We keep hearing from robotics labs and small automation firms that want a cheap follower arm: someone steers it by hand from a second arm, and they record the moves to train software. So I want a desktop six-axis arm with a parallel gripper and a webcam that sees the grasp. They'll bolt it to their own benches with M6 screws and run it for hours, indoors. They also change grippers and repair things themselves. We'd build about 200 a year, and each should cost us under 1,800 euros, bought parts and assembly included.

It has to reach at least 650 mm from the shoulder joint to the grasp, hold 500 g there all day and 1 kg for short moments. Every joint should manage 50° a second, and the arm should turn through at least 270° on its base. I want it to return to a point within ±1 mm. The gripper should take things up to 75 mm wide and press with 10 N a finger. Keep the whole thing under 4 kg without the adapter, so one person can move it, and the base on a 200 x 200 mm patch of bench.

Power is a 24 V, 5 A adapter with a 5.5 x 2.5 mm barrel plug. It talks to the computer over USB-C. There must be an emergency stop that can stand outside the arm's reach, and letting go of it must not start the arm again. When it's stopped or loses power, it shouldn't crash onto the bench. No loose leads catching on things, please.

The designer's answer:

**What the arm has to hold**

1. **Worst pose.** This is the arm stretched level. I set 290 mm along the upper arm with the elbow 55 mm ahead of it, 291 mm to the wrist, 62 mm to the tool face and 116 mm to the grasp. Stretched, that is √(290² + 55²) + 291 + 62 + 116 = 764 mm.
2. **Shoulder load.** The 500 g payload alone gives 0.5 × 9.81 × 0.764 = 3.7 N m. With the arm's own weight I estimate 9.8 N m. "All day" means this must stay under the rated torque, not the stall torque.

**Where the motors go**

3. **A bus servo at each joint.** Each has motor, gears, output encoder and driver in one case, so a user can replace a joint. Moving the elbow motor down to the shoulder would take only 0.207 × 9.81 × 0.295 = 0.6 N m off the shoulder and would add a belt drive.
4. **Two servos at the shoulder.** One large servo is rated at 6.8 N m, too little for 9.8. Two facing each other give 13.6 N m, with the upper arm between them.

| Axis | Needed with 500 g | Rated | Peak as limited |
|---|---|---|---|
| J1 turn | about 4 N m to reach 90°/s in 0.25 s | 6.1 | 7.2 |
| J2 shoulder | 9.8 | 13.6 | 24.3 |
| J3 elbow | 4.9 | 6.1 | 10.8 |
| J4 roll | 1.3, wrist bent square | 1.7 | 3.1 |
| J5 wrist | 1.3 | 1.7 | 3.1 |
| J6 tool | small: the load is on its axis | 1.7 | 2.3 |

The needs are estimates from the link masses.

**Keeping bending out of the servos**

5. **Turntable.** A 50 x 66 x 8 mm four-point bearing on four posts takes weight and tipping. A hollow hub joins it to the J1 servo. A shim picked from 0.3 to 0.76 mm fills the gap at the horn, so the servo takes no thrust.
6. **Shoulder to upper arm.** Each servo horn carries a 3.04 mm side plate. Two spring pins a side, 29 mm apart, carry the moment into the tube: at peak, 24.3 / 2 / 0.029 = 420 N a pin. The screws only clamp.
7. **Links.** These are 30 x 20 x 1.5 mm aluminium tubes. At the 12 mm cable hole, the section modulus is about 873 mm³, so the peak moment gives 28 MPa.
8. **Elbow and wrist.** A bent fork is held by the servo's horn on one side and an idler on a ball bearing on the other. A one-sided arm would put all the side load on the servo's output.
9. **Forearm roll.** A 20 x 31 x 5 mm crossed roller bearing bears 16 N m. The level forearm asks about 4, or 6 with 1 kg.

**A gripper that closes straight**

10. **Rack and pinion.** Two racks on a 20-tooth pinion move two carriages on one rail. Parallel links 60 mm long, swung equally to both sides of straight ahead, would still shift the pads 3 mm in depth over the 37.5 mm a side that a 75 mm object needs. The pads here keep their depth.
11. **Force.** Two fingers at 10 N on a 10 mm pitch radius take 0.2 N m; the servo is rated at 0.4. The peak limit gives 30 N a finger, which tilts a carriage with 30 × 0.084 = 2.5 N m against 7.4 allowed.
12. **Quick change.** A milled flange stays on the J6 horn. The gripper comes off by four screws from outside and one plug. The camera is unscrewed first, as its lead is tied to the arm.
13. **Camera.** It sits on a friction hinge. Tilted in by 42°, it looks at the grasp.

**Living on 5 A, and stopping**

14. **Current limits.** At stall the eight servos could draw 15.7 A. Each is limited, and together they take 4.83 A; logic, relay coil and LED module add 0.08 A.
15. **Stop.** The button opens a self-holding relay, which cuts all servos. Releasing it restarts nothing until the controller sends a start pulse. The relay also puts a resistor across the servo rail, so the motors slow the sinking arm. Holding it takes brakes at J2 and J3, which are worth their weight and cost.

**Leads through turning joints**

16. A four-core lead serves J1. A second one runs from servo to servo through the rest of the arm, inside both tubes, with loops at the joints. At the base it winds round the hub's stem, which allows ±165° without a slip ring. The 12 mm tube holes pass a finished plug, and split grommets close round the lead afterwards.
17. The camera's USB lead runs outside, tied to the tubes at three places.

**Making 200 a year within the price**

- **Base shell (ABS) and two shoulder covers (PC-ABS):** injection moulded. I expect this to beat printing even with the tools, still to be priced. It asks for 2 mm walls, 1° or more of draft on walls, 0.6° on bosses, and 1 mm coves.
- **Smaller covers, crossbar, fingers, camera bracket:** PA12, printed and painted. They need no tools, but want 0.15 to 0.4 mm of play at their neighbours.
- **Plates, brackets, forks:** 5052 sheet, laser cut. Bends have a 3.2 mm inside radius.
- **Hubs, mount, inserts, head block, roll carrier and spacer, centring plugs, flange, jaws, posts:** 6061, milled or turned, since castings would need tools.
- **Idlers:** stainless 303, turned. **Shim and roll washer:** stainless 304, laser cut.
- **Link tubes:** 6063 extrusion, sawn and drilled.
- **Pinion and racks:** acetal on black-anodised aluminium; the pinion is hobbed, the racks are milled. **Pads:** NBR sheet. **Power board:** an FR4 circuit board of our own.
- **Bought:** servos, bearings, rail, controller, LED module, camera, stop button, switch, connectors and fasteners.

**Building and servicing it**

1. Address and centre the servos. Screw the J1 servo and posts to the base plate.
2. Clamp the bearing to its mount and hub, pick the shim, lower the turntable on the posts and screw it to the horn.
3. Close the base with its shell. Plug in the power board and screw its tray in from below. With the base off the bench, the tray later comes out the same way to reach the fuse.
4. Build both shoulder drives on the bench. Dowels set them on one axis.
5. Build the upper arm, pin it between its plates, and close the shoulder.
6. Add elbow, forearm and wrist. Each fork slides over horn and idler; its centring plug goes in next, then the horn's screws.
7. Build and try the gripper on the bench. The racks centre the slide on the pinion before its end screws are tightened.
8. Screw the flange to the J6 horn and the gripper to the flange, tie the leads, then sweep and zero every joint.

**Check against the brief**

- **Reach 650 mm:** met, 764 mm.
- **500 g all day:** the torque is met on estimated masses, at 72 % of rating at J2, 80 % at J3 and 76 % at J4 and J5. A quick start takes J3 to about 6.2 N m, just over its 6.1 rating, for a moment. Heat isn't shown: standing still, each J2 servo loses (4.9 / 20.5)² × 3 × 24 = 4.1 W and the J3 servo (4.9 / 18)² × 2.8 × 24 = 5.0 W, under plastic covers. How warm they get must be worked out, and vents cut if need be.
- **1 kg briefly:** met when held still, with about 13.5 N m at J2, 7.2 at J3 and 2.2 at J4 and J5, all under their peaks.
- **50°/s:** the slowest joint is set to 60°/s; to be tested under load.
- **270° turn:** met, 330°.
- **±1 mm:** to be tested. With 12-bit encoders throughout, half a count at J2, J3 and J5 would add up to π/4096 × (764 + 469 + 178) = 1.1 mm at full stretch, before gear play. So the large and medium servos have 14-bit encoders, at some extra cost: π/16384 × (764 + 469) + π/4096 × 178 = 0.4 mm, which leaves 0.6 mm for gear play, still to be measured. That is 0.045° at J1, whose play gravity doesn't take up; with more, it needs preloaded gears.
- **75 mm objects, 10 N:** met, 84 mm and 10 N.
- **Camera on the grasp, gripper changes:** changes are met by the screwed-on flange. The hinge aims the camera, but from only 67 mm away; its nearest focus must be asked of the maker, or another camera chosen.
- **Repairs by the user:** each servo is screwed and plugged in; swapping every one is to be tried.
- **Following a second arm:** not shown; the delay over USB-C and the servo bus must be worked out.
- **Under 4 kg:** to be weighed. The budget is 3.45 kg, but link estimates add up to about 3.6 kg, without brakes and lead keepers.
- **200 x 200 mm:** met, 176 x 166 mm, or 173 mm deep with the stop plug.
- **24 V, 5 A, barrel plug:** plug and voltage are met, the current isn't shown. The set limits make 4.9 A in all. Only 0.1 A is spare, so the limits' accuracy is to be tested; if they stray by over 2 %, they must be set lower.
- **USB-C:** met, at the controller and on the camera's own lead. A USB-A plug there would need a port of another kind.
- **M6 bench screws:** met, four holes.
- **Stop out of reach, no restart:** met by a 1.2 m lead, against 0.78 m to the fingertips, and the self-holding relay.
- **No crash without power:** missed. There are no brakes, so the arm does sink. As a hand may be under it, the J2 and J3 servos must get power-off brakes on their motor shafts, strong enough through the gears for twice the 13.5 and 7.2 N m that 1 kg asks. Their longer cases must find room in shoulder and elbow, their weight must fit in the 0.4 kg left under 4 kg, and their coils' current must come off the servo limits.
- **Loose leads:** missed. The bus lead runs inside both tubes, but joint loops and the camera lead remain outside. Spring-loaded keepers on the links, and one at the base for the camera lead's run to the bench, must draw in this slack as the joints turn; their take-up over the full range and their drag on J4 and J5 have to be tried.
- **Under 1,800 euros:** not costed. Tool-free small parts, cut metal and brakeless servos at the other joints serve it, but servos, brakes, tools and assembly must be priced before release.
- **Other weak spots:** the J6 servo's own bearings carry the gripper and its load with no further support, which is to be tested; 1 kg alone tilts them with about 1.2 N m, and the maker must state their limit. Joint limits are in software only, so a dead arm can be turned until a lead tears: J1, J4 and J6 need hard stops. The servos are unsealed, so this arm is for dry rooms.

**Open points, not yet in the model that follows**

- **Holding up release:** brakes, lead keepers and hard stops.

design.py (build123d, millimetres) builds the pieces and their assembly, and ends with product, the parts list, where each made piece names the folder of its shop programs. Its other words: bodies: what moves as one, the first standing still; joins: how the copies of a body hold; joints: a tree, each at 0 in the pose drawn; holds_by: the pair that keeps a setting, or hand, or load; stops: copies that meet at the end of a range; couples: gears, screws, belts and cables; cables: drawn only; order: each copy with the way it comes from, and how far; show: about six seconds of the product at work; stands: false if it is held, hung or bolted down; mounted: what a wall, door or bench holds; in_place: wound, tied or threaded where it sits; yearly: how many are made in a year; spec: the ratings, loads, sizes and flows of such a product; drives: what moves each axis; tools: tool points with their payload. Part 1 of 4:

FILE: design.py
"""Desktop follower arm: six axes and a parallel gripper, driven by eight bus servos."""

import functools
import math
from collections import namedtuple

from build123d import *


LEFT, RIGHT, DOWN, UP = (-1, 0, 0), (1, 0, 0), (0, 0, -1), (0, 0, 1)
MINUS_Y, PLUS_Y = (0, -1, 0), (0, 1, 0)
SIDES = (-1, 1)
ON_FLOOR, HANGING = (Align.CENTER, Align.CENTER, Align.MIN), (Align.CENTER, Align.CENTER, Align.MAX)

# Axes. The joints are at zero with the upper arm upright and forearm and tool level.
SHOULDER_Z = 180  # J2 above the table
UPPER_LENGTH, ELBOW_OFFSET = 290, 55  # J3 along the upper tube, and ahead of it
ROLL_FACE, FOREARM_LENGTH = 73, 291  # from J3 to the forearm's root, and to J5
WRIST_LENGTH, GRASP = 62, 116  # J5 to the tool face, and on to the grasp point between the pads
ANGLES = {"J1": -9, "J2": 20.5, "J3": 35.5, "J4": 0, "J5": 10, "J6": 5}
RANGES = {"J1": (-165, 165), "J2": (-80, 100), "J3": (-100, 80), "J4": (-160, 160), "J5": (-90, 120), "J6": (-180, 180)}
JAW_OPEN, JAW_MOST = 35, 42  # each pad from the middle: as it stands, and at its stop

# Link frames: z runs along the link. From the elbow on, +y is the upper side.
BASE = Location()
SHOULDER = Rot(0, 0, ANGLES["J1"]) * Pos(0, 0, SHOULDER_Z)
UPPER = SHOULDER * Rot(ANGLES["J2"], 0, 0)
HEAD = UPPER * Pos(0, -ELBOW_OFFSET, UPPER_LENGTH)
ELBOW = HEAD * Rot(90 + ANGLES["J3"], 0, 0)
FOREARM = ELBOW * Rot(0, 0, ANGLES["J4"])
KNUCKLE = FOREARM * Pos(0, 0, FOREARM_LENGTH)
WRIST = KNUCKLE * Rot(ANGLES["J5"], 0, 0)
TOOL = WRIST * Pos(0, 0, WRIST_LENGTH) * Rot(0, 0, ANGLES["J6"])
JAWS = [TOOL * Rot(0, 0, turn) * Pos(JAW_OPEN, 0, 0) for turn in (0, 180)]

# Stock and standard sizes
PLATE_T, SHEET_T, CLAMP_T, THIN_T = 3.42, 3.04, 2.28, 1.9
BEND_R = 3.2
WALL, PLAY = 2, 0.4  # of plastic covers
DRAFT, BOSS_DRAFT, SHUT_OFF = 1, 0.6, 3.5  # degrees: on moulded walls, on bosses, and where the mould's halves shut on each other
COVE = WALL / 2  # in the corners between moulded walls
LEAD_IN = 0.4
PRESS, SLIP = 0.02, 0.03  # on a diameter: interference of pressed rings, play of clamped and bonded rings
PITCH = {2: 0.4, 2.5: 0.45, 3: 0.5, 4: 0.7, 6: 1}
CLEAR = {2: 2.4, 2.5: 2.9, 3: 3.4, 4: 4.5, 6: 6.6}
SINK = {2: 4.5, 2.5: 5.7, 3: 6.8, 4: 9}  # ISO 10642 heads
BUTTON_SEAT = {2.5: 5.2, 3: 6.2, 4: 8.4, 6: 11.5}  # counterbores for ISO 7380 heads
TAPPING_PILOT = {2.2: 1.7, 2.9: 2.3}
INSERT_D = 4  # brass inserts M3
PIN_D, PIN_LENGTH, DOWEL_TIGHT, DOWEL_FREE = 3, 10, 2.98, 3.02  # spring pins and dowels, and the dowels' reamed holes
SNUG = 0.15  # a side, where a printed piece slides over a milled one

# Bus servos. The output is z, the case hangs below z = 0, its short end (the nose) points to +x.
Servo = namedtuple("Servo", "length nose width height horn_d horn_h circle count horn_thread rows row_y thread boss sockets side_holes")
LARGE = Servo(72, 20, 40, 58, 30, 8, 24, 8, 3, (14.5, -46.5), 14.5, 4, None, [((-40, s * 20, z), (0, s, 0)) for s in SIDES for z in (-14, -28)], [(5, -40), (-25, -40)])
MEDIUM = Servo(64, 16, 34, 44, 24, 6, 18, 6, 3, (11, -22, -43), 12.5, 3, (6, 3.3), [((-48, 0, z), LEFT) for z in (-14, -30)], [])
SMALL = Servo(42, 14, 28, 30, 20, 4, 14, 4, 3, (10, -12.5, -24), 10, 3, (5, 2.9), [((x, 0, z), out) for x, out in ((-28, LEFT), (14, RIGHT)) for z in (-11, -21)], [])
MINI = Servo(34, 10, 22, 21, 16, 3, 10, 4, 2, (), 0, 2.5, None, [((-24, 0, -8), LEFT)], [(4, -10), (-18, -10)])
HORN_GAP, SERVO_THREAD, SERVO_CORNER = 0.5, 7, 2
COLLAR_D, COLLAR_H = 33, 2.5  # pilot of the large case
SPIGOT_H = 1.2  # pilots that enter the horns' recesses
PILOT_D, PILOT_LEAD = 7.97, 0.3  # the plug that centres a plate in a horn's recess
PILOT_TIGHT, PILOT_FREE = 7.938, 8  # its reamed hole: where it is pressed in on the bench, and in the forks, where it slips in last
PLUG = (10, 4.5, 7)
SOCKET_DEEP = 4
PLUG_WAY = (13, 7)  # a slot that a finished lead's plug passes

# Gear ratio, rated and stall torque in N m, and stall current. Under rated load the large and medium servos still turn 90 degrees a second, the small ones 150.
Rating = namedtuple("Rating", "ratio rated stall amps")
RATINGS = {"Large": Rating(450, 6.8, 20.5, 3), "Medium": Rating(390, 6.1, 18, 2.8), "Small": Rating(400, 1.7, 5, 1.2), "Mini": Rating(190, 0.4, 1.2, 0.5)}
ENCODER_BITS = {"Large": 14, "Medium": 14, "Small": 12, "Mini": 12}  # finer where the grasp is far from the joint
BUS_AMPS = {"J1": 0.45, "J2": 2 * 1.05, "J3": 1, "J4": 0.45, "J5": 0.45, "J6": 0.25, "grip": 0.125}  # the most that each joint's drivers are set to take from the bus
VOLTS, SUPPLY_AMPS = 24, 5

Bearing = namedtuple("Bearing", "bore outer width ball count")
YAW_BEARING = Bearing(50, 66, 8, 4, 26)
ROLL_BEARING = Bearing(20, 31, 5, 2, None)  # crossed rollers: bears 16 N m of tilt, where the level forearm asks 4, or 6 with the peak payload
ELBOW_BEARING = Bearing(6, 12, 3, 1.6, 9)
WRIST_BEARING = Bearing(5, 9, 2.5, 1.2, 9)

# Base
FOOT_HALF, FOOT_H, FOOT_FRONT, FOOT_BOW, FOOT_BACK, BOW_HALF, FOOT_ROUND = 88, 17, 50, 69, 97, 57, 2.5
COLUMN_HALF, COLUMN_FRONT, COLUMN_BOW, COLUMN_BACK = 61, 65.5, 17, 50
COLUMN_CROWN = [(-70, 97), (-25, 99), (55, 91)]  # its top, seen from the side
COLUMN_CORNER, COLUMN_ROUND, COLUMN_DRAFT = 19, 11, 2
NECK_R, NECK_TOP, NECK_FOOT, NECK_BLEND = 37.5, 104, (41, 86), 6
CONSOLE_HALF, CONSOLE_TOP, CONSOLE_LOW, CONSOLE_ROUND = 51, (50, 90), (93, 32), 6  # (y, z) of the slope's ends
TABLE_HOLES = [(s * 72, y) for s in SIDES for y in (-15, 80)]
TABLE_WELL = 13  # the table screws and their ISO 7089 washers go down through the shell and bear on the plate
KNOB_AT, KNOB_SPACER = TABLE_HOLES[2], (12, 14)  # the knob bears on the plate through a spacer
KNOB_Z = PLATE_T + KNOB_SPACER[1]
SHELL_SCREWS = [(s * 78, y) for s in SIDES for y in (-40, 55)]
TRAY_HALF, TRAY_FRONT, TRAY_EAR, TRAY_EAR_FRONT = 45, 36.5, 61, 58
TRAY_SCREWS = [(s * 56, y) for s in SIDES for y in (63, 87)]
INSERTS = SHELL_SCREWS + TRAY_SCREWS
POSTS = [(s * 40, t * 27) for s in SIDES for t in SIDES]
POST_D = 9.525
MOUNT_Z, MOUNT_T, MOUNT_R, MOUNT_ARM, MOUNT_LIP = 80, 10, 42, 13, 62.5
NIP = 0.2  # both rings stand out of their seats by this, so that the clamps bear on them
YAW_Z, YAW_DEEP = MOUNT_Z - NIP, YAW_BEARING.width - NIP
MOUNT_BORE, HUB_SEAT = YAW_BEARING.outer + SLIP, YAW_BEARING.bore - SLIP
OUTER_CLAMP, INNER_CLAMP = (82, MOUNT_LIP, 75, 6), (53.5, 35, 42, 4)  # outside, inside, screw circle, screws
HORN_SHIM = 0.46  # picked from 0.3 to 0.76 to fill the gap under the clamped hub, so that the servo takes no thrust
HUB_Z = PLATE_T + MEDIUM.height + MEDIUM.horn_h + HORN_SHIM
HUB_TOP, HUB_FLANGE, HUB_FLANGE_T, HUB_SHOULDER, HUB_STEM, HUB_BORE, HUB_FLOOR = 105, 58, 6, 54, 34, 29, 3
HUB_WINDOW_Z, HUB_PANEL = 66, 4
BOARD, BOARD_Y, SPACER_H = (84, 50, 1.6), 63, 6  # the spacers keep the screws' tips off the table
BOARD_HOLES = [(s * 38, t * 21) for s in SIDES for t in SIDES]
BOARD_PLUGS = {"supply": (27, -19), "switch": (15, -19), "stop": (-28, 19), "controller": (21, 19), "base bus": (-24, -19), "arm bus": (-6, -19)}
CONTROLLER, CONTROLLER_X, CONTROLLER_SCREW = (54, 54, 17), 8, 18
STOP_X, STOP_Y = -33, -6  # the stop lead's socket on the slope
STATION, STATION_SEAM, STATION_AT = (68, 68, 53), 27, (0, 305)  # the stop button's box
SOCKET_PIN, SWITCH_HOLE = 2.45, (19.2, 13)
SOCKET_AT, SWITCH_AT = (60, 50), (75, 26)  # y and z on the console's sides

# Shoulder
TUBE_W, TUBE_D, TUBE_WALL, TUBE_CORNER = 30, 20, 1.5, 0.5
SLOT_HALF = TUBE_W / 2 + SHEET_T + LARGE.horn_h  # where the J2 servos' faces lie
SLOT_FLOOR = -24
LOBE_HALF, LOBE_DEEP, LOBE_TOP, LOBE_BOTTOM, LOBE_CORNER, LOBE_ROUND = 92.5, 35, 35, -56, 9, 5
SHOULDER_NECK = [(NECK_R, NECK_TOP + 1 - SHOULDER_Z), (40, -70), (41.5, -58), (40.5, -48), (34, SLOT_FLOOR - 2)]
SHOULDER_BLEND = 6  # from the neck into the lobes
BRACKET_HALF, BRACKET_TOP, BRACKET_TOE = 25, 21, 5
BRACKET_FOOT = HUB_TOP - SHOULDER_Z
BRACKET_SCREWS = [(11.5, s * 19) for s in SIDES]
BRACKET_DOWELS = [(16.5, s * 12) for s in SIDES]  # they set both J2 servos on one axis
DOWEL_SLOT = 4  # the second dowel stands in a slot this long, which points at the first
BRACKET_WINDOW = (-38, 18)  # its height and diameter
COVER_SCREWS, COVER_JOINT, COVER_SEAT = [(-76, 26), (76, 26), (0, -34)], -19, 2.5  # x and z; y where the bosses meet

# Upper arm
UPPER_ROOT, ROOT_INSERT, ROOT_PLATE_R, ROOT_WAIST = 24, 38, 16, 30
ROOT_SCREWS, ROOT_PINS = (35.5, 43, 50.5), (28.5, 57.5)  # the screws clamp, the pins take the moment
ROOT_KEEPER = ROOT_SCREWS[1]  # the screw in the tube's back that holds the insert
PLUG_W, PLUG_D = TUBE_W - 2 * TUBE_WALL - 0.2, TUBE_D - 2 * TUBE_WALL - 0.2  # what slides into a tube
CHANNEL_W, CHANNEL_WEB = 16.5, 4.4
HEAD_GAP, HEAD_FLANGE, HEAD_PLUG, HEAD_FRONT, HEAD_BACK = 18, 10, 24, -12, 16.2
UPPER_END = UPPER_LENGTH - HEAD_GAP - HEAD_FLANGE
HEAD_TUBE_SCREWS, HEAD_PLATE_SCREWS, HEAD_PLATE_PINS, CUFF_SCREW_X = (6, 18), (-2, 5.5), (-8.5, 12), 8
LINER, LINER_HOLE = (13, 10), 12.5  # slit silicone tube, squeezed into the head block's cable way
HOOD_HALF, HOOD_TOP, HOOD_FRONT, HOOD_BACK, HOOD_ROUND, HOOD_SIDE = 27.5, 19.2, 15.5, 73.5, 4, 1.7
CUFF = [(-HOOD_TOP, HOOD_HALF, 23, HOOD_BACK), (-31, HOOD_HALF, 27, HOOD_BACK), (-78, 17.5, 42.5, 67.5)]  # height, half width, front, back from J3
UPPER_GROMMET, UPPER_TIE = 70, 79
GROMMET_HOLE, GROMMET_BORE, GROMMET_D = 12, 8, 14.5  # the hole passes a plug; the grommet is slit, and goes round the lead afterwards

# Elbow and wrist forks: half the gap, the web's distance from the axis, radius of the ears, half the web's width
Fork = namedtuple("Fork", "gap web ear half horn roll")
ELBOW_FORK = Fork(MEDIUM.height / 2 + MEDIUM.horn_h, 23.5, 13.1, 14.5, MEDIUM, -1)
WRIST_FORK = Fork(SMALL.height / 2 + SMALL.horn_h, WRIST_LENGTH - SMALL.horn_h - SMALL.height - SHEET_T, 10.5, 13.5, SMALL, 1)
IDLER_LEAD = 0.5  # leads the fork over the idler
CHEEK_SCREW, CHEEK_THREAD = (8, 15), 2.5  # y and z of the covers' side screws
HOUSING_DEEP, HOUSING_ROUND = 17, 3
J4_FACE = ELBOW_FORK.web + SHEET_T + SMALL.height
STANDOFF = (-20.5, 9)
ROLL_WASHER, ROLL_NIP = (24, 0.91), 0.15  # the washer on the horn clamps the inner ring, whose seat is short by the nip
ROLL_Z = J4_FACE + SMALL.horn_h + ROLL_WASHER[1]
CARRIER_T, CARRIER_W, CARRIER_BOSS, CARRIER_LIP, CARRIER_ENDS = 4.3, 29, 35, 27.6, (-25, 28.5)
LIP_GAP = 0.1  # the carrier lies flat on servo and standoff, and its lip stands clear of the outer ring, so that its screws don't bend it
CARRIER_Z, CARRIER_BORE = J4_FACE, ROLL_BEARING.outer + SLIP
CARRIER_SEAT = ROLL_Z + ROLL_BEARING.width + LIP_GAP - CARRIER_Z
CARRIER_H = CARRIER_SEAT + 1.2
ELBOW_HALF, ELBOW_END, ELBOW_CHEEK, ELBOW_BEVEL = 33.3, 63.5, 15.4, (40, -27.5)  # the bevel: where it starts, and x at its end
ELBOW_BOSS = [(16.5, 47), (19, 55), (19.5, 62), (19.2, 67.5)]
ELBOW_LEAD_X = -24  # the notch in the lower cover for the lead from J3

# Forearm
ROLL_NECK, ROLL_FLANGE, PRONG_LENGTH = 22, 2.5, 32
FOREARM_ROOT, FOREARM_END = ROLL_FACE + ROLL_FLANGE, FOREARM_LENGTH - 42
FOREARM_SCREWS = (83, 93, 103)  # the last one holds the sleeve
SLEEVE_HALF, SLEEVE_DEEP, SLEEVE_END = 18.2, 13, 120
FOREARM_GROMMET, FOREARM_TIES = 115, (130, 217)
WRIST_INSERT, WRIST_SCREWS, WRIST_SLEEVE_SCREW = 21, (47, 58), 52.5  # measured back from J5
WRIST_SLEEVE_HALF, WRIST_SLEEVE_ENDS = 21.5, (13, 65)

# Wrist
WRIST_LEFT, WRIST_RIGHT, WRIST_END, WRIST_CHEEK = -37, 29, 60.5, 13
WRIST_SLOT = {1: 21.5, -1: 28}  # where the upper and the lower cover begin
LED, LED_AT, LED_BACK, LED_PITCH = (24, 24, 14), (-4, 44), 19, 3.9
LED_BOSS = (38, 29, 27)  # width, length, and its face above the axis
WRIST_SOCKET, WRIST_SOCKET_AT = (12.4, 6.9, 7), (19.3, 36)  # the white socket beside the LED module

# Gripper
BAR_HALF, BAR_DEEP, BAR_TOP, BAR_SHOULDER, BAR_KNEE, BAR_END = 78, 17, 11, 56, 32, 41
WINDOW_HALF, WINDOW_Z = 72, 32
Channel = namedtuple("Channel", "width depth length gap web")
FLANGE, FLANGE_X = Channel(41.6, 10.5, 22.8, 34.8, SHEET_T), -7  # the tool flange, whose ears stand at the gripper servo's ends
FLANGE_SCREW = (6.5, 6.5)  # y and z
GRIP_HOOD, GRIP_HOOD_DEEP = [FLANGE_X + s * (FLANGE.width / 2 + SNUG + WALL) for s in SIDES], 14
GRIP_FACE = 26  # of the gripper servo
MODULE, PINION_TEETH, PINION_H, BACKLASH = 1, 20, 5.5, 0.12
PINION_R, PINION_Z = MODULE * PINION_TEETH / 2, GRIP_FACE + MINI.horn_h
RACK_ENDS, RACK_Z, RACK_H, RACK_BACK, RACK_SCREWS = (-50, 24), 29.5, 5.5, 14.5, (12, 21)  # x from the pad's face
RACK_SCREW_Y = 12.3
BACKING_HALF, BACKING_GAP = 6, 0.3  # the pads that keep the racks in mesh
RACK_GAPS = [k * math.pi * MODULE - JAW_OPEN for k in range(-4, 14)]
RAIL_BAR, RAIL_BAR_Z, RAIL_INSERT = (150, 10, PLATE_T), 35.5, 6
RAIL, RAIL_PITCH, RAIL_COUNT = (RAIL_BAR[0], 9, 6.5), 20, 8  # miniature profile rail, size 9
CARRIAGE, CARRIAGE_HOLES, CARRIAGE_X = (28.9, 20, 10), (10, 15), 15  # bears 7.4 N m of pitch, where the hardest grip asks 2.5
RAIL_Z = RAIL_BAR_Z + RAIL_BAR[2]
JAW_X, JAW_HALF, JAW_T, JAW_Z = (1.5, 23.7), 16, 3.5, RAIL_Z + CARRIAGE[2]
JAW_INNER = (-CARRIAGE[1] / 2 - PLAY, CARRIAGE[1] / 2)  # the leg on the rack's side lies against the carriage
JAW_LIP, JAW_PASS = 2, 0.6  # the shoulder behind its own rack, and the gap over the other
PAD_T, PAD_Z = 1.5, 93
FINGER_T, FINGER_TOP, FINGER_TAPER, FINGER_TIP, FINGER_HOLE_Z = 14, 32.5, 87, 129, 81
FINGER_SIDE = [(23, FINGER_TOP), (23, 64), (18, FINGER_TAPER), (3.5, FINGER_TIP)]  # half depth along the finger
FINGER_SCREWS = [(PAD_T + FINGER_T / 2, z) for z in (38.5, 46.5)]
FINGER_HOLE, FINGER_WALL, FINGER_POCKET = 2.7, 4, (14, 73)  # ISO 273 fine; the wall before the pocket in its back; the pocket's half width and end
TIP_HOLE, TIP_PEG, TIP_PEG_X = 3, 1.6, 4.5  # for add-on tips: a screw hole, and a peg hole on each side of it
TANG_X, TANG_HALF, TANG_END = (PAD_T + FINGER_WALL, 11.5), 4.2, FINGER_POCKET[1] - 1  # the jaw's tang stands in that pocket and takes the grip's moment
CAMERA_AT, CAMERA_TILT, CAMERA_SIZE = (0, 58, 39), 8, (89, 28, 22)
CAMERA_ARM, CAMERA_LUG = (31, 14, 39), (21, 22)
CAMERA_PIVOT, CAMERA_KNUCKLE, CAMERA_SWING = (-9, -5), 4, 50  # its own friction hinge; tilted in by 42 it looks at the grasp point
HINGE_HALF, HINGE_LUG, HINGE_END, HINGE_SCREW = 11.5, 6, -20, (-8.5, -15)
HINGE_PLAY = 0.15  # a side, in its printed seat
CAMERA_FOOT, CAMERA_FOOT_T = (51, 16), 5


def place(at, out=UP, x=None):
    return Location(Plane(origin=at, z_dir=out, x_dir=x))


def world(frame, *point):
    return [round(v, 3) for v in (frame * Pos(*point)).position]


def heading(frame, way):
    return [round(v, 6) for v in (frame * Pos(*way)).position - frame.position]


def circle_points(diameter, count, start=0):
    return [(round(diameter / 2 * math.cos(a), 4), round(diameter / 2 * math.sin(a), 4)) for a in (math.radians(start + 360 * k / count) for k in range(count))]


def horn_points(servo):
    return circle_points(servo.circle, servo.count, 0 if servo.count == 6 else 180 / servo.count)


def face_points(servo, *rows):
    return [(servo.rows[row], s * servo.row_y) for row in rows for s in SIDES]


def recess_d(servo):
    return min(8, servo.circle - 4)


def outline(points, radius=0):
    """A polygon as a sketch; radius rounds all corners, or each by its own value."""
    radii = radius if isinstance(radius, (list, tuple)) else [radius] * len(points)
    with BuildSketch() as sketch:
        with BuildLine():
            Polyline(*points, close=True)
        make_face()
        for point, r in zip(points, radii):
            if r:
                fillet(sketch.vertices().sort_by_distance((*point, 0))[0], r)
    return sketch.sketch


def mirrored(half):
    """The points of a symmetric outline from those with x > 0."""
    return [*half, *[(-x, y) for x, y in reversed(half)]]


def prism(sketch, axis, low, high, mode=Mode.ADD):
    """Extrudes along X (a sketch in y, z), Y (x, z) or Z (x, y)."""
    plane, way = {"X": (Plane.YZ.offset(low), RIGHT), "Y": (Plane.XZ.offset(-low), PLUS_Y), "Z": (Plane.XY.offset(low), UP)}[axis]
    extrude(plane * sketch, amount=high - low, dir=way, mode=mode)


def turned(profile, mode=Mode.ADD):
    revolve(Plane.XZ * outline(profile), Axis.Z, mode=mode)


def block(x, y, z, mode=Mode.ADD):
    with Locations([tuple(sum(span) / 2 for span in (x, y, z))]):
        Box(*(abs(b - a) for a, b in (x, y, z)), mode=mode)


def pins(points, along, d, length, mode=Mode.ADD):
    with Locations([place(p, along) for p in points]):
        Cylinder(d / 2, length, align=ON_FLOOR, mode=mode)


def cones(points, along, d, length, mode=Mode.ADD, draft=BOSS_DRAFT):
    """Moulded bosses or their hollows: d at the points, and drafted along their length."""
    with Locations([place(p, along) for p in points]):
        Cone(d / 2, d / 2 + length * math.tan(math.radians(draft)), length, align=ON_FLOOR, mode=mode)


# Holes of one kind. thread: tapped, to the depth; blind: it ends in the drill's point; sink: countersunk to this diameter; ream: reamed to d.
Holes = namedtuple("Holes", "points along d depth thread blind sink ream", defaults=(False, False, 0, False))


def drill_depth(holes):
    return holes.depth + (0 if not holes.blind else 3 * PITCH[holes.d] if holes.thread else 1 if holes.ream else 0)


def core_d(holes):
    return round(holes.d - PITCH[holes.d], 2) if holes.thread else round(holes.d - 0.2, 1) if holes.ream else round(holes.d, 2)


def drill(*groups):
    for holes in groups:
        r = holes.d / 2
        profile = [(0, 0), *([(holes.sink / 2, 0), (r, holes.sink / 2 - r)] if holes.sink else [(r, 0)]), (r, holes.depth)]
        if holes.blind:
            core, end = core_d(holes) / 2, drill_depth(holes)
            profile += [(core, holes.depth), (core, end)] * (core < r) + [(0, end + 0.6 * core)]
        else:
            profile += [(0, holes.depth)]
        with BuildPart(mode=Mode.PRIVATE) as tool:
            turned(profile)
        with Locations([place(p, holes.along) for p in holes.points]):
            add(tool.part, mode=Mode.SUBTRACT)


def at_z(points, z):
    return [(x, y, z) for x, y in points]


def flat_plate(sketch, thickness, holes=()):
    with BuildPart() as plate:
        prism(sketch, "Z", 0, thickness)
        drill(*holes)
    return plate.part


# ---------------------------------------------------------------- bought units


def plug_section(over=0):
    w, h = PLUG[0] / 2, (PLUG[1] + over) / 2
    return outline([(-w, -h), (w, -h), (w, h - 1.2), (w - 1.2, h), (-w, h)])  # one corner is cut off as a key


def socket_place(servo, index):
    at, out = servo.sockets[index]
    return place(at, out, PLUS_Y if out[0] else RIGHT)


def servo_threads(servo):
    faces = face_points(servo, *range(len(servo.rows)))
    holes = [Holes(at_z(faces, z), way, servo.thread, SERVO_THREAD) for z, way in ((0, DOWN), (-servo.height, UP))]
    holes += [Holes([(x, s * servo.width / 2, z) for x, z in servo.side_holes], (0, -s, 0), min(servo.thread, 3), SERVO_THREAD) for s in SIDES]
    return [h for h in holes if h.points]


def horn_threads(servo):
    return [Holes(at_z(horn_points(servo), servo.horn_h), DOWN, servo.horn_thread, servo.horn_h - horn_underside(servo))]


def horn_underside(servo):
    return HORN_GAP + (COLLAR_H if servo is LARGE else 0)


def servo_case(servo):
    ends, half = (servo.nose - servo.length, servo.nose), servo.width / 2
    with BuildPart() as case:
        block(ends, (-half, half), (-servo.height, 0))
        chamfer(case.edges().filter_by(Axis.Z), SERVO_CORNER * (0.6 if servo is SMALL else 1))
        with Locations([(sum(ends) / 2, 0, -share * servo.height) for share in (0.25, 0.85)]):  # joints of gear case, motor case and lid
            Box(servo.length, servo.width, 0.4, mode=Mode.SUBTRACT)
            Box(servo.length - 2, servo.width - 1, 0.4)
        if servo is LARGE:
            pins([(0, 0, 0)], UP, COLLAR_D, COLLAR_H)
        if servo.boss:
            pins([(0, 0, -servo.height)], DOWN, servo.boss[0] - SLIP, servo.boss[1])
        pins([(0, 0, COLLAR_H)], DOWN, recess_d(servo) + 0.1, 8.7, Mode.SUBTRACT)
        drill(*servo_threads(servo))
        for index in range(len(servo.sockets)):
            extrude(Plane(socket_place(servo, index)) * plug_section(), amount=SOCKET_DEEP, dir=-Vector(servo.sockets[index][1]), mode=Mode.SUBTRACT)
    return case.part


def servo_output(servo):
    shaft, r, low, top, edge = recess_d(servo) / 2, (servo.horn_d - SLIP) / 2, horn_underside(servo), servo.horn_h, 0.3
    with BuildPart() as output:
        turned([(0, -6), (shaft, -6), (shaft, low), (r - edge, low), (r, low + edge), (r, top - edge), (r - edge, top), (shaft, top), (shaft, top - 1.5), (0, top - 1.5)])
        drill(*horn_threads(servo))
        with BuildSketch(Plane.XY.offset(top - 1.5)):  # the horn's centre screw
            RegularPolygon(1.25, 6, major_radius=False)
        extrude(amount=-2, mode=Mode.SUBTRACT)
    return output.part


def make_bus_plug():
    with BuildPart() as plug:
        prism(plug_section(2 * PRESS), "Z", -SOCKET_DEEP, PLUG[2] - SOCKET_DEEP)
    return plug.part


def bearing_ring(bearing, outer):
    pitch = (bearing.bore + bearing.outer) / 2
    low, high = (pitch + 0.6 * bearing.ball, bearing.outer) if outer else (bearing.bore, pitch - 0.6 * bearing.ball)
    with BuildPart() as ring:
        with BuildSketch(Plane.XZ) as section:
            with Locations(((low + high) / 4, bearing.width / 2)):
                Rectangle((high - low) / 2, bearing.width)
            chamfer(section.vertices(), bearing.width * 0.04)
            with Locations((pitch / 2, bearing.width / 2)):
                Circle(bearing.ball * 0.52, mode=Mode.SUBTRACT)
        revolve(axis=Axis.Z)
    return ring.part


def bearing_balls(bearing):
    pitch = (bearing.bore + bearing.outer) / 2
    with BuildPart() as balls:
        with BuildSketch(Plane.XZ):  # the cage
            with Locations((pitch / 2, bearing.width / 2 + bearing.ball * 0.2)):
                Rectangle(bearing.ball * 0.35, bearing.ball * 0.8)
        revolve(axis=Axis.Z)
        with Locations((0, 0, bearing.width / 2)):
            with PolarLocations(pitch / 2, bearing.count):
                Sphere(bearing.ball / 2)
    return balls.part


def roller_ring(bearing, outer):
    pitch, h, mid, gap, edge = (bearing.bore + bearing.outer) / 4, 0.7 * bearing.ball, bearing.width / 2, 0.25, 0.15
    if outer:
        rim, track = bearing.outer / 2, [(pitch + gap, 0), (pitch + gap, mid - h), (pitch + gap + h, mid)]
    else:
        rim, track = bearing.bore / 2, [(pitch - gap, 0), (pitch - gap, mid - h), (pitch, mid - h), (pitch + h, mid)]
    half = [(rim, edge), (rim + (-edge if outer else edge), 0), *track]
    with BuildPart() as ring:
        turned([*half, *[(r, bearing.width - z) for r, z in half[-2::-1]]])
    return ring.part


def make_dowel():
    with BuildPart() as dowel:
        Cylinder(PIN_D / 2, PIN_LENGTH, align=ON_FLOOR)
        chamfer(dowel.edges().filter_by(GeomType.CIRCLE), 0.3)
    return dowel.part


def make_spring_pin():
    r, bore, taper = PIN_D / 2, PIN_D / 2 - 0.6, 0.6
    with BuildPart() as pin:
        turned([(bore, 0), (r - 0.2, 0), (r, -taper), (r, taper - PIN_LENGTH), (r - 0.2, -PIN_LENGTH), (bore, -PIN_LENGTH)])
        block((-0.18, 0.18), (-PIN_D, 0), (-PIN_LENGTH, 0), Mode.SUBTRACT)
    return pin.part


@functools.cache
def make_screw(kind):
    standard, size = kind.split()
    d, length = map(float, size.lstrip("M").split("x"))
    shank, key = [(0, -length), (0.38 * d, -length), (d / 2, 0.12 * d - length)], None
    if standard == "ISO4762":
        head, top, key = {2: 3.8, 2.5: 4.5, 3: 5.5}[d] / 2, d, 0.8 * d
        profile = [*shank, (d / 2, 0), (head, 0), (head, 0.9 * d), (head - 0.1 * d, d), (0, d)]
    elif standard == "ISO7380":
        head, top, key = {2.5: 4.7, 3: 5.7, 4: 7.6, 6: 10.5}[d] / 2, 0.55 * d, 0.65 * d
        profile = [*shank, (d / 2, 0), (head, 0), (head, 0.15 * top), (0.9 * head, 0.45 * top), (0.7 * head, 0.78 * top), (0.45 * head, top), (0, top)]
    elif standard == "ISO10642":
        head, top, key = 1.12 * d, 0, 0.65 * d
        profile = [*shank, (d / 2, d / 2 - head), (head, 0), (0, 0)]
    else:
        head, top = 0.95 * d, 0.83 * d
        profile = [(0, -length), (0.1 * d, -length), (d / 2, 0.8 * d - length), (d / 2, 0), (head, 0), (head, 0.55 * top), (0.65 * head, top), (0, top)]
    with BuildPart() as screw:
        turned(profile)
        with BuildSketch(Plane.XY.offset(top)):
            if key:
                RegularPolygon(key / 2, 6, major_radius=False)
            else:
                Rectangle(d, 0.25 * d)
                Rectangle(0.25 * d, d)
        extrude(amount=-0.4 * d, mode=Mode.SUBTRACT)
    return screw.part


def sleeve(outer, bore, low, high):
    with BuildPart() as part:
        turned([(bore / 2, low), (outer / 2, low), (outer / 2, high), (bore / 2, high)])
    return part.part


STANDOFF_FLATS = 5.5
STANDOFF_THREADS = [Holes([(0, 0, 0)], UP, 3, 8), Holes([(0, 0, SMALL.height)], DOWN, 3, 8)]


def make_standoff():
    with BuildPart() as standoff:
        Cylinder(0.59 * STANDOFF_FLATS, SMALL.height, align=ON_FLOOR)
        chamfer(standoff.edges().filter_by(GeomType.CIRCLE), 0.08 * STANDOFF_FLATS)
        with BuildSketch():
            RegularPolygon(STANDOFF_FLATS / 2, 6, major_radius=False, rotation=30)
        extrude(amount=SMALL.height, mode=Mode.INTERSECT)
        drill(*STANDOFF_THREADS)
    return standoff.part


def rubber_grommet(panel):
    r, bore = GROMMET_HOLE / 2, GROMMET_BORE / 2
    with BuildPart() as grommet:
        turned([(bore, 1.5), (GROMMET_D / 2 - 0.7, 1.5), (GROMMET_D / 2, 0.7), (GROMMET_D / 2, 0), (r, 0), (r, -panel), (r + 0.5, -panel), (r - 0.4, -panel - 1.8), (bore, -panel - 1.8)])
    return grommet.part


def make_grommet():
    return rubber_grommet(TUBE_WALL)


def make_hub_grommet():
    return rubber_grommet(HUB_PANEL)


def make_cable_bush():
    return sleeve(*LINER, -HEAD_PLUG - 1, HEAD_FLANGE + 1)


CAMERA_LEAD, TIE_W, TIE_T = 3.4, 2.5, 1


def make_cable_tie():
    x, y = TUBE_W / 2, TUBE_D / 2
    loop = [(-x, -y), (x, -y), (x + CAMERA_LEAD + 0.4, -2), (x + CAMERA_LEAD + 0.4, 2), (x, y), (-x, y)]  # round the tube and the camera lead
    with BuildPart() as tie:
        with BuildSketch():
            add(outline(loop))
            offset(amount=TIE_T)
            add(outline(loop), mode=Mode.SUBTRACT)
        extrude(amount=TIE_W / 2, both=True)
        block((-x - 4.2, -x - TIE_T / 2), (-2.5, 2.5), (-2.3, 2.3))
    return tie.part


def make_clamp_knob():
    with BuildPart() as knob:
        turned([(0, -KNOB_Z), (3, -KNOB_Z), (3, 0), (10.5, 0), (10.5, 2.5), (8, 6), (6.8, 14), (5, 28), (3.2, 31.5), (0, 32.5)])
    return knob.part


CONTROLLER_THREADS = [Holes([(s * CONTROLLER_SCREW, s * CONTROLLER_SCREW, 0) for s in SIDES], UP, 3, 6)]  # its own brass inserts
SCREEN = ((-21, 21), (-11, 21), (CONTROLLER[2] - 1, CONTROLLER[2]))


def make_controller():
    with BuildPart() as case:
        with BuildSketch():
            RectangleRounded(*CONTROLLER[:2], 4)
        extrude(amount=CONTROLLER[2])
        fillet(case.edges().group_by(Axis.Z)[-1], 1.5)
        block(*SCREEN, Mode.SUBTRACT)
        with BuildSketch(Plane.XY.offset(CONTROLLER[2])):
            with Locations([(x, -19) for x in (-13, 0, 13)]):
                RectangleRounded(9, 5, 1.5)
        extrude(amount=1)
        with BuildSketch(Plane.YZ.offset(-CONTROLLER[0] / 2)):  # USB-C receptacle, 8.4 x 2.6
            with Locations((8, 10)):
                SlotOverall(8.4, 2.6)
        extrude(amount=6.5, mode=Mode.SUBTRACT)
        drill(*CONTROLLER_THREADS)
    return case.part


def make_screen():
    with BuildPart() as screen:
        block(*SCREEN)
    return screen.part


LED_THREADS = [Holes([(s * 5, 0, 0) for s in SIDES], UP, 2, 4.5)]
LED_PANE, LED_FLOOR, LED_DOT = (-10, 10), LED[2] - 1.4, 2.7
LED_SOCKET = place((LED[0] / 2, 6, 5), RIGHT, PLUS_Y)


def make_led_module():
    with BuildPart() as case:
        with BuildSketch():
            RectangleRounded(*LED[:2], 3)
        extrude(amount=LED[2])
        chamfer(case.edges().group_by(Axis.Z)[-1], 0.6)
        block(LED_PANE, LED_PANE, (LED_FLOOR, LED_FLOOR + 1), Mode.SUBTRACT)
        block((-9.5, 9.5), (-9.5, 9.5), (LED_FLOOR, LED[2]), Mode.SUBTRACT)
        extrude(Plane(LED_SOCKET) * plug_section(), amount=SOCKET_DEEP, dir=LEFT, mode=Mode.SUBTRACT)
        drill(*LED_THREADS)
    return case.part


def make_led_mask():
    with BuildPart() as mask:
        block(LED_PANE, LED_PANE, (LED_FLOOR + 0.5, LED_FLOOR + 1))
        with Locations((0, 0, LED_FLOOR)):
            with GridLocations(LED_PITCH, LED_PITCH, 5, 5):
                Box(LED_DOT, LED_DOT, 1, align=ON_FLOOR, mode=Mode.SUBTRACT)
    return mask.part


def make_led_matrix():
    with BuildPart() as matrix:
        block(LED_PANE, LED_PANE, (LED_FLOOR, LED_FLOOR + 0.5))
        with Locations((0, 0, LED_FLOOR)):
            with GridLocations(LED_PITCH, LED_PITCH, 5, 5):
                Box(LED_DOT, LED_DOT, 1, align=ON_FLOOR)
    return matrix.part


def make_wrist_socket():
    (long, wide, deep), rim = WRIST_SOCKET, 0.55
    with BuildPart() as socket:
        block((-long / 2, long / 2), (-wide / 2, wide / 2), (1 - deep, 0))
        block((-long / 2 - rim, long / 2 + rim), (-wide / 2 - rim, wide / 2 + rim), (0, 1))
        for s in SIDES:
            prism(outline([(s * (long / 2 - 0.1), -WALL), (s * (long / 2 + rim), -WALL), (s * (long / 2 - 0.1), 2 - deep)]), "Y", -2, 1)
        prism(plug_section(), "Z", 1 - SOCKET_DEEP, 1, Mode.SUBTRACT)
    return socket.part


HINGE_THREADS = [Holes([(s * HINGE_HALF, *HINGE_SCREW)], (-s, 0, 0), 2.5, 7.5) for s in SIDES]  # its own brass inserts
CAMERA_GLASS = ((-26, 26), (-12, 12), (CAMERA_SIZE[2] - 1, CAMERA_SIZE[2]))


def make_camera():
    half, high, deep = CAMERA_SIZE[0] / 2, CAMERA_SIZE[1], CAMERA_SIZE[2]
    with BuildPart() as camera:
        with BuildSketch(Plane.XZ):
            with BuildLine():
                Spline((-half, 10), (-36, 2.8), (0, 0), (36, 2.8), (half, 10))
                Polyline((half, 10), (half - 2, 14), (29, 18), (27, deep), (-27, deep), (-29, 18), (2 - half, 14), (-half, 10))
            make_face()
        extrude(amount=high / 2, both=True)
        with BuildSketch():
            RectangleRounded(2 * half + 1, high + 0.4, 11)
        extrude(amount=deep, mode=Mode.INTERSECT)
        block(*CAMERA_GLASS, Mode.SUBTRACT)
        hinge_leaf((-HINGE_LUG, HINGE_LUG), 1)
        pins([(-HINGE_LUG, *CAMERA_PIVOT)], RIGHT, PIN_D, 2 * HINGE_LUG, Mode.SUBTRACT)
    return camera.part


def hinge_leaf(x, end):
    """A knuckle of the camera's hinge between two x, and its leaf as far as z = end."""
    y, z = CAMERA_PIVOT
    pins([(x[0], y, z)], RIGHT, 2 * CAMERA_KNUCKLE, x[1] - x[0])
    block(x, (y - CAMERA_KNUCKLE, y + CAMERA_KNUCKLE), (z, end))


def make_camera_hinge():
    y, z = CAMERA_PIVOT
    with BuildPart() as foot:
        hinge_leaf((-HINGE_HALF, HINGE_HALF), HINGE_END)
        block((-HINGE_LUG, HINGE_LUG), (y - 5, y + 5), (z - CAMERA_KNUCKLE - 0.3, 0), Mode.SUBTRACT)
        pins([(-HINGE_LUG, y, z)], RIGHT, PIN_D - SLIP, 2 * HINGE_LUG)
        drill(*HINGE_THREADS)
    return foot.part


def make_camera_glass():
    with BuildPart() as glass:
        block(*CAMERA_GLASS)
        with Locations((0, 0, CAMERA_SIZE[2])):
            Cone(8, 10.5, 0.6, align=HANGING, mode=Mode.SUBTRACT)
    return glass.part


RAIL_POINTS = [((k - (RAIL_COUNT - 1) / 2) * RAIL_PITCH, 0) for k in range(RAIL_COUNT)]
RAIL_SCREWS, RAIL_ENDS = RAIL_POINTS[1:-1], [RAIL_POINTS[0], RAIL_POINTS[-1]]  # the end screws go on into the crossbar
RAIL_SINK = 3.5
CARRIAGE_POINTS = [(s * CARRIAGE_HOLES[0] / 2, t * CARRIAGE_HOLES[1] / 2) for s in SIDES for t in SIDES]
CARRIAGE_THREADS = [Holes(at_z(CARRIAGE_POINTS, CARRIAGE[2]), DOWN, 3, 3)]


def rail_section(play):
    w, waist, h = RAIL[1] / 2 + play, 3.7 + play, RAIL[2]
    return outline(mirrored([(w, -play), (w, 0.45 * h), (waist, 0.58 * h), (waist, 0.68 * h), (w, 0.8 * h), (w, h + play)]))


def make_rail():
    with BuildPart() as rail:
        prism(rail_section(0), "X", -RAIL[0] / 2, RAIL[0] / 2)
        with Locations(at_z(RAIL_POINTS, RAIL[2])):
            CounterBoreHole(1.75, 3, RAIL_SINK)
    return rail.part


def make_carriage():
    length, width, height = CARRIAGE
    with BuildPart() as carriage:
        block((-9.45, 9.45), (-width / 2, width / 2), (2, height))
        block((-length / 2, length / 2), (0.25 - width / 2, width / 2 - 0.25), (2, height - 0.3))
        prism(rail_section(0.05), "X", -length, length, Mode.SUBTRACT)
        drill(*CARRIAGE_THREADS)
    return carriage.part


def make_power_socket():  # barrel 5.5 x 2.5, neck M12 x 1
    with BuildPart() as socket:
        pins([(0, 0, 0)], DOWN, 12, 14)
        block((-6, 6), (-5.5, 5.5), (-14, 0), Mode.INTERSECT)
        pins([(0, 0, 0)], UP, 13.8, 2)
        chamfer(socket.edges().group_by(Axis.Z)[-1], 0.5)
        pins([(0, 0, 2)], DOWN, 6.3, 10, Mode.SUBTRACT)
    return socket.part


def make_socket_contacts():
    with BuildPart() as contacts:
        pins([(0, 0, -8)], UP, SOCKET_PIN, 9)
        fillet(contacts.edges().group_by(Axis.Z)[-1], 0.3 * SOCKET_PIN)
        with Locations([(0, y, -14) for y in (-4, 0, 4)]):
            Box(2.2, 0.4, 4.5, align=HANGING)
        pins([(0, -5, -16.925)], PLUS_Y, 1.232, 10, Mode.SUBTRACT)
    return contacts.part


def make_socket_nut():
    with BuildPart() as nut:
        with BuildSketch(Plane.XY.offset(-WALL)):
            RegularPolygon(7, 6, major_radius=False, rotation=30)
            Circle(6.02, mode=Mode.SUBTRACT)
        extrude(amount=-4.3)
    return nut.part


def make_power_plug():
    with BuildPart() as plug:
        turned([(0, 1.5), ((SOCKET_PIN - PRESS) / 2, 1.5), ((SOCKET_PIN - PRESS) / 2, -7.5), (2.75, -7.5), (2.75, 2), (4.5, 2), (4.5, 12), (3, 15), (2.6, 20), (0, 20)])
    return plug.part


def make_power_switch():  # cut-out 19.2 x 13
    with BuildPart() as switch:
        block((-10.5, 10.5), (-7.5, 7.5), (0, 2))
        fillet(switch.edges().filter_by(Axis.Z), 1)
        block((-9.45, 9.45), (-6.35, 6.35), (-12.5, 0))
        prism(outline([(-8.3, 2), (8.3, 2), (8.3, 5), (0, 2.6), (-8.3, 2.4)]), "Y", -5.5, 5.5)
        for s in SIDES:
            prism(outline([(s * 9.4, -WALL), (s * 10.1, -WALL), (s * 9.4, -8)]), "Y", -2.8, 2.8)
        with Locations((0, 0, -12.5), (-7, 0, -12.5)):
            Box(0.8, 4.8, 7.5, align=HANGING)
    return switch.part


def make_stop_socket():  # GX12, two pins; its flange lies behind the panel
    with BuildPart() as socket:
        turned([(0, -6.5), (6, -6.5), (6, -2), (7.5, -2), (7.5, 0), (6, 0), (6, 9.5), (4.8, 9.5), (4.8, 0.5), (0, 0.5)])
        pins([(0, s * 2.7, -6.5) for s in SIDES], DOWN, 1.8, 3.5)
    return socket.part


def make_stop_socket_nut():
    with BuildPart() as nut:
        with BuildSketch(Plane.XY.offset(WALL)):
            RegularPolygon(7, 6, major_radius=False)
            Circle(6, mode=Mode.SUBTRACT)
        extrude(amount=2)
    return nut.part


def make_stop_plug():
    with BuildPart() as plug:
        turned([(0, 1), (4.65, 1), (4.65, 9.5), (6, 9.5), (6, 4.5), (7.5, 4.5), (7.5, 13), (6.5, 13), (6.5, 26), (4.5, 29), (4.5, 35), (0, 35)])
    return plug.part


GLAND_Z, GLAND_END = STATION_SEAM / 2, -STATION[1] / 2 - 24
STOP_LEAD = 4


def station_half(low, high, open_at):
    with BuildPart() as half:
        with BuildSketch(Plane.XY.offset(low)):
            RectangleRounded(*STATION[:2], 6)
        extrude(amount=high - low)
        offset(amount=-2.5, openings=half.faces().sort_by(Axis.Z)[open_at])
    return half.part


def make_stop_box():  # with its M20 gland, whose reducing seal grips the lead
    with BuildPart() as box:
        add(station_half(0, STATION_SEAM, -1))
        with BuildSketch(Plane.XZ.offset(STATION[1] / 2)):
            with Locations((0, GLAND_Z)):
                RegularPolygon(12, 6, major_radius=False)
        extrude(amount=16)
        pins([(0, GLAND_END, GLAND_Z)], PLUS_Y, 18, 8)
        pins([(0, GLAND_END, GLAND_Z)], PLUS_Y, STOP_LEAD, 27, Mode.SUBTRACT)
    return box.part


def make_stop_lid():
    with BuildPart() as lid:
        add(station_half(STATION_SEAM, STATION[2], 0))
        fillet(lid.edges().group_by(Axis.Z)[-1], 2)
        pins([(0, 0, STATION[2])], UP, 29.5, 11)
    return lid.part


def make_stop_head():
    top = STATION[2] + 39
    with BuildPart() as head:
        pins([(0, 0, top)], DOWN, 40, 19)
        fillet(head.edges().group_by(Axis.Z)[-1], 9)
        fillet(head.edges().group_by(Axis.Z)[0], 1.5)
        pins([(0, 0, top)], DOWN, 20, 28)
        with BuildSketch(Plane.XY.offset(top)):  # arrows that show the way to turn
            for turn, tip in zip((0, 120, 240), circle_points(15, 3)):
                SlotArc(CenterArc((0, 0), 7.5, turn, 60), 1.4)
                with Locations(tip):
                    RegularPolygon(2.8, 3, rotation=turn + 30)
        extrude(amount=-0.7, mode=Mode.SUBTRACT)
    return head.part


def make_usb_plug():  # USB-C shell 8.25 x 2.4
    with BuildPart() as plug:
        block((-6, 6), (0, 28), (0, 6.5))
        fillet(plug.edges(), 1.5)
        with BuildSketch(Plane.XZ.offset(-28)):
            with Locations((0, 3.25)):
                SlotOverall(8.25, 2.4)
                SlotOverall(6.8, 0.8, mode=Mode.SUBTRACT)
        extrude(amount=-6.65)
    return plug.part


# ---------------------------------------------------------------- base

J1_SERVO = place((0, 0, PLATE_T + MEDIUM.height), UP, RIGHT)
J1_SCREWS = face_points(MEDIUM, 0, 2)
BOARD_PLACE = Pos(0, BOARD_Y, PLATE_T + SPACER_H)
BOARD_POSTS = [(x, BOARD_Y + y) for x, y in BOARD_HOLES]
CONSOLE_RISE = Vector(0, CONSOLE_TOP[0] - CONSOLE_LOW[0], CONSOLE_TOP[1] - CONSOLE_LOW[1])
CONSOLE = place(Vector(0, *CONSOLE_LOW) + CONSOLE_RISE / 2, Vector(LEFT).cross(CONSOLE_RISE), LEFT)  # on the slope, as its user sees it
CONTROLLER_PLACE = CONSOLE * Pos(-CONTROLLER_X, 0, 0)
STOP_PLACE = CONSOLE * Pos(-STOP_X, STOP_Y, 0)
STOP_SOCKET, STATION_PLACE = STOP_PLACE * Pos(0, 0, -WALL), Pos(*STATION_AT, 0)
LEAN = math.tan(math.radians(DRAFT))
SOCKET_PLACE, SWITCH_PLACE = (place((s * (CONSOLE_HALF - z * LEAN), y, z), (s, 0, LEAN), PLUS_Y) for s, (y, z) in ((1, SOCKET_AT), (-1, SWITCH_AT)))


def foot_plan(inset):
    half, front, back = FOOT_HALF - inset, inset - FOOT_FRONT, FOOT_BACK - inset
    with BuildSketch() as plan:
        with BuildLine():
            ThreePointArc((-BOW_HALF, front), (0, inset - FOOT_BOW), (BOW_HALF, front))
            Polyline((BOW_HALF, front), (half, front), (half, back), (-half, back), (-half, front), (-BOW_HALF, front))
        make_face()
        fillet(plan.vertices().filter_by(lambda v: abs(v.X) > BOW_HALF + 1), 8 - inset)
        fillet(plan.vertices().filter_by(lambda v: abs(abs(v.X) - BOW_HALF) < 0.01), 8 + inset)
    return plan.sketch


def tray_plan(over):
    half, front, ear, ear_front = TRAY_HALF + over, TRAY_FRONT - over, TRAY_EAR + over, TRAY_EAR_FRONT - over
    back = FOOT_BACK if over else FOOT_BACK - WALL - PLAY
    radii = [4 + over, 4 - over, 4 + over, 1]
    return outline(mirrored([(half, front), (half, ear_front), (ear, ear_front), (ear, back)]), radii + radii[::-1])


def base_plate_sketch():
    with BuildSketch() as plate:
        add(foot_plan(WALL + PLAY))
        add(tray_plan(PLAY), mode=Mode.SUBTRACT)
        with Locations(TABLE_HOLES):
            Circle(CLEAR[6] / 2, mode=Mode.SUBTRACT)
    return plate.sketch


BASE_PLATE_HOLES = [
    Holes(at_z(POSTS, 0), UP, CLEAR[4], PLATE_T, sink=SINK[4]),
    Holes(at_z(J1_SCREWS + SHELL_SCREWS, 0), UP, CLEAR[3], PLATE_T, sink=SINK[3]),
    Holes([(0, 0, 0)], UP, MEDIUM.boss[0] + 0.1, PLATE_T),
]


def make_base_plate():
    return flat_plate(base_plate_sketch(), PLATE_T, BASE_PLATE_HOLES)


def tray_sketch():
    with BuildSketch() as tray:
        add(tray_plan(0))
        with Locations((0, BOARD_Y)):  # finger holes
            with GridLocations(20, 0, 3, 1):
                RectangleRounded(15, 30, 5, mode=Mode.SUBTRACT)
    return tray.sketch


TRAY_HOLES = [Holes(at_z(TRAY_SCREWS, 0), UP, CLEAR[3], PLATE_T, sink=SINK[3]), Holes(at_z(BOARD_POSTS, 0), UP, 3, PLATE_T, thread=True)]

def make_board_tray():  # comes out from below with the board and its fuse, and opens the console from behind
    return flat_plate(tray_sketch(), PLATE_T, TRAY_HOLES)


POST_LENGTH = MOUNT_Z - PLATE_T
POST_HOLES = [Holes([(0, 0, z)], way, 4, 10, thread=True, blind=True) for z, way in ((0, UP), (POST_LENGTH, DOWN))]


def make_post():
    with BuildPart() as post:
        Cylinder(POST_D / 2, POST_LENGTH, align=ON_FLOOR)
        chamfer(post.edges().filter_by(GeomType.CIRCLE), LEAD_IN)
        drill(*POST_HOLES)
    return post.part


def mount_sketch():
    with BuildSketch() as mount:
        Circle(MOUNT_R)
        for a, b in zip(POSTS[:2], POSTS[:1:-1]):
            SlotCenterToCenter(math.dist(a, b), MOUNT_ARM, rotation=math.degrees(math.atan2(a[1], a[0])))
        fillet(mount.vertices().filter_by(lambda v: abs(math.hypot(v.X, v.Y) - MOUNT_R) < 0.01 and abs(v.Y) > 1), 6)
    return mount.sketch


def clamp_points(clamp):
    return circle_points(*clamp[2:])


MOUNT_HOLES = [Holes(at_z(POSTS, 0), UP, CLEAR[4], MOUNT_T), Holes(at_z(clamp_points(OUTER_CLAMP), 0), UP, 3, MOUNT_T, thread=True)]


def bearing_seat(bore, depth, lip, height):
    r = bore / 2
    turned([(0, 0), (r + LEAD_IN, 0), (r, LEAD_IN), (r, depth), (lip / 2, depth), (lip / 2, height), (0, height)], Mode.SUBTRACT)


def make_bearing_mount():
    with BuildPart() as mount:
        prism(mount_sketch(), "Z", 0, MOUNT_T)
        bearing_seat(MOUNT_BORE, YAW_DEEP, MOUNT_LIP, MOUNT_T)
        drill(*MOUNT_HOLES)
    return mount.part


def clamp_sketch(clamp):
    with BuildSketch() as ring:
        Circle(clamp[0] / 2)
        Circle(clamp[1] / 2, mode=Mode.SUBTRACT)
        with Locations(clamp_points(clamp)):
            Circle(CLEAR[3] / 2, mode=Mode.SUBTRACT)
    return ring.sketch


def make_outer_clamp():
    return flat_plate(clamp_sketch(OUTER_CLAMP), CLAMP_T)


def make_inner_clamp():
    return flat_plate(clamp_sketch(INNER_CLAMP), CLAMP_T)


def spigot(servo, z, shim=0):
    """The start of a turned outline: a pilot under the face at z, for the recess in a horn."""
    r, tip = recess_d(servo) / 2 - 0.03, z - shim - SPIGOT_H
    return [(0, tip), (r - 0.3, tip), (r, tip + 0.3), (r, z)]


def shim_sketch(servo, d):
    with BuildSketch() as shim:
        Circle(d / 2)
        Circle(recess_d(servo) / 2 + 0.05, mode=Mode.SUBTRACT)
        with Locations(horn_points(servo)):
            Circle(CLEAR[3] / 2, mode=Mode.SUBTRACT)
    return shim.sketch


def make_horn_shim():
    return flat_plate(shim_sketch(MEDIUM, MEDIUM.horn_d), HORN_SHIM)


PILOT_PROFILE = [(PILOT_D / 2 - PILOT_LEAD, -SPIGOT_H), (PILOT_D / 2, PILOT_LEAD - SPIGOT_H), (PILOT_D / 2, SHEET_T)]
PILOT_THREAD = Holes([(0, 0, -SPIGOT_H)], UP, 4, SPIGOT_H + SHEET_T, thread=True)  # to draw it out by


def make_centring_plug():
    with BuildPart() as plug:
        turned([(0, -SPIGOT_H), *PILOT_PROFILE, (0, SHEET_T)])
        drill(PILOT_THREAD)
    return plug.part


def pilot_hole(at, along, d=PILOT_TIGHT):
    return Holes([at], along, d, SHEET_T, ream=True)


HUB_OUTSIDE = [
    *spigot(MEDIUM, HUB_Z, HORN_SHIM), (HUB_STEM / 2 - LEAD_IN, HUB_Z), (HUB_STEM / 2, HUB_Z + LEAD_IN), (HUB_STEM / 2, MOUNT_Z),
    (HUB_SEAT / 2 - LEAD_IN, MOUNT_Z), (HUB_SEAT / 2, MOUNT_Z + LEAD_IN), (HUB_SEAT / 2, MOUNT_Z + YAW_DEEP),
    (HUB_SHOULDER / 2, MOUNT_Z + YAW_DEEP), (HUB_SHOULDER / 2, HUB_TOP - HUB_FLANGE_T), (HUB_FLANGE / 2, HUB_TOP - HUB_FLANGE_T), (HUB_FLANGE / 2, HUB_TOP),
]
HUB_HOLES = [
    Holes(at_z(horn_points(MEDIUM), HUB_Z), UP, CLEAR[3], HUB_FLOOR),
    Holes(at_z(clamp_points(INNER_CLAMP), MOUNT_Z), UP, 3, 7, thread=True, blind=True),
    Holes([(s * x, y, HUB_TOP) for s in SIDES for x, y in BRACKET_SCREWS], DOWN, 4, 8, thread=True, blind=True),
    Holes([(0, HUB_STEM / 2, HUB_WINDOW_Z)], MINUS_Y, GROMMET_HOLE, 5),
    Holes([(s * x, y, HUB_TOP) for s in SIDES for x, y in BRACKET_DOWELS], DOWN, DOWEL_TIGHT, PIN_LENGTH - SHEET_T + 0.5, blind=True, ream=True),
]


def make_turntable_hub():
    with BuildPart() as hub:
        turned([*HUB_OUTSIDE, (HUB_BORE / 2, HUB_TOP), (HUB_BORE / 2, HUB_Z + HUB_FLOOR), (0, HUB_Z + HUB_FLOOR)])
        drill(*HUB_HOLES)
    return hub.part


def board_sketch():
    with BuildSketch() as board:
        RectangleRounded(*BOARD[:2], 3)
        with Locations(BOARD_HOLES):
            Circle(1.6, mode=Mode.SUBTRACT)
    return board.sketch


def make_power_board():
    return flat_plate(board_sketch(), BOARD[2])


def base_body(inset):
    """The base's outside, or with an inset the room in it."""
    half, front, back = COLUMN_HALF - inset, inset - COLUMN_FRONT, COLUMN_BACK - inset
    low = FOOT_H - inset - 1
    with BuildPart() as column:
        with BuildSketch(Plane.XY.offset(low)) as plan:
            with BuildLine():
                ThreePointArc((-half, front + COLUMN_BOW), (0, front), (half, front + COLUMN_BOW))
                Polyline((half, front + COLUMN_BOW), (half, back), (-half, back), (-half, front + COLUMN_BOW))
            make_face()
            fillet(plan.vertices(), COLUMN_CORNER - inset)
        extrude(amount=NECK_TOP - low, taper=COLUMN_DRAFT)
        with BuildSketch(Plane.YZ):
            with BuildLine():
                crown = [(y, z - inset) for y, z in COLUMN_CROWN]
                ThreePointArc(*crown)
                Polyline(crown[0], (crown[0][0], NECK_TOP + 1), (crown[-1][0], NECK_TOP + 1), crown[-1])
            make_face()
        extrude(amount=FOOT_HALF, both=True, mode=Mode.SUBTRACT)
        fillet(column.faces().sort_by(Axis.Z)[-1].edges(), COLUMN_ROUND - inset)
        (r, z), top = NECK_FOOT, NECK_TOP + inset / 2
        turned([(0, z), (r - inset, z), (NECK_R - inset, top), (0, top)])
        fillet(column.edges(Select.LAST).filter_by(GeomType.BSPLINE).filter_by(lambda e: math.hypot(*tuple(e @ 0.5)[:2]) < r), NECK_BLEND + inset)
    with BuildPart() as console:
        back = CONSOLE_LOW[0] + CONSOLE_LOW[1] * LEAN - inset
        extrude(outline(mirrored([(CONSOLE_HALF - inset, 10), (CONSOLE_HALF - inset, back)])), amount=CONSOLE_TOP[1] - inset, dir=UP, taper=DRAFT)
        split(bisect_by=Plane(CONSOLE).offset(-inset), keep=Keep.BOTTOM)
        split(bisect_by=Plane.XY.offset(5))
        fillet(console.edges().filter_by(lambda e: e.center().Z > 6 and e.center().Y > 13), CONSOLE_ROUND - inset)
    with BuildPart() as body:
        extrude(Plane.XY.offset(PLAY) * foot_plan(inset), amount=FOOT_H - inset - PLAY, dir=UP, taper=DRAFT)
        fillet(body.edges().group_by(Axis.Z)[-1], FOOT_ROUND - inset)
        parts = [body.part, column.part, console.part]
        add(column.part)
        add(console.part)
        if not inset:  # the coves run out at the front corners, where the column stands flush with the foot
            corners = body.edges().filter_by(lambda e: e.center().Z > FOOT_H - 0.2 and sum(part.is_inside(e.center(), 0.01) for part in parts) > 1)
            fillet(corners, COVE)
        over = 2 * PLAY + WALL - inset  # a round step over the back of the bearing mount
        turned([(0, MOUNT_Z), (MOUNT_R + over + 0.5, MOUNT_Z), (MOUNT_R + over, MOUNT_Z + MOUNT_T + over), (0, MOUNT_Z + MOUNT_T + over)])
    return body.part


def base_room():
    with BuildPart() as room:
        add(base_body(WALL))
        cones(at_z(TABLE_HOLES, PLATE_T), UP, TABLE_WELL + 3.6, FOOT_H, Mode.SUBTRACT)
        cones(at_z(INSERTS, PLATE_T), UP, 8, FOOT_H, Mode.SUBTRACT)
        roots = room.edges().filter_by(GeomType.CIRCLE).filter_by(lambda e: e.is_closed and abs(e.arc_center.Z - (FOOT_H - WALL)) < 0.01)
        fillet(roots, COVE)
        cones(at_z(INSERTS, PLATE_T), UP, INSERT_D, FOOT_H - WALL - PLATE_T, draft=-BOSS_DRAFT)
    return room.part
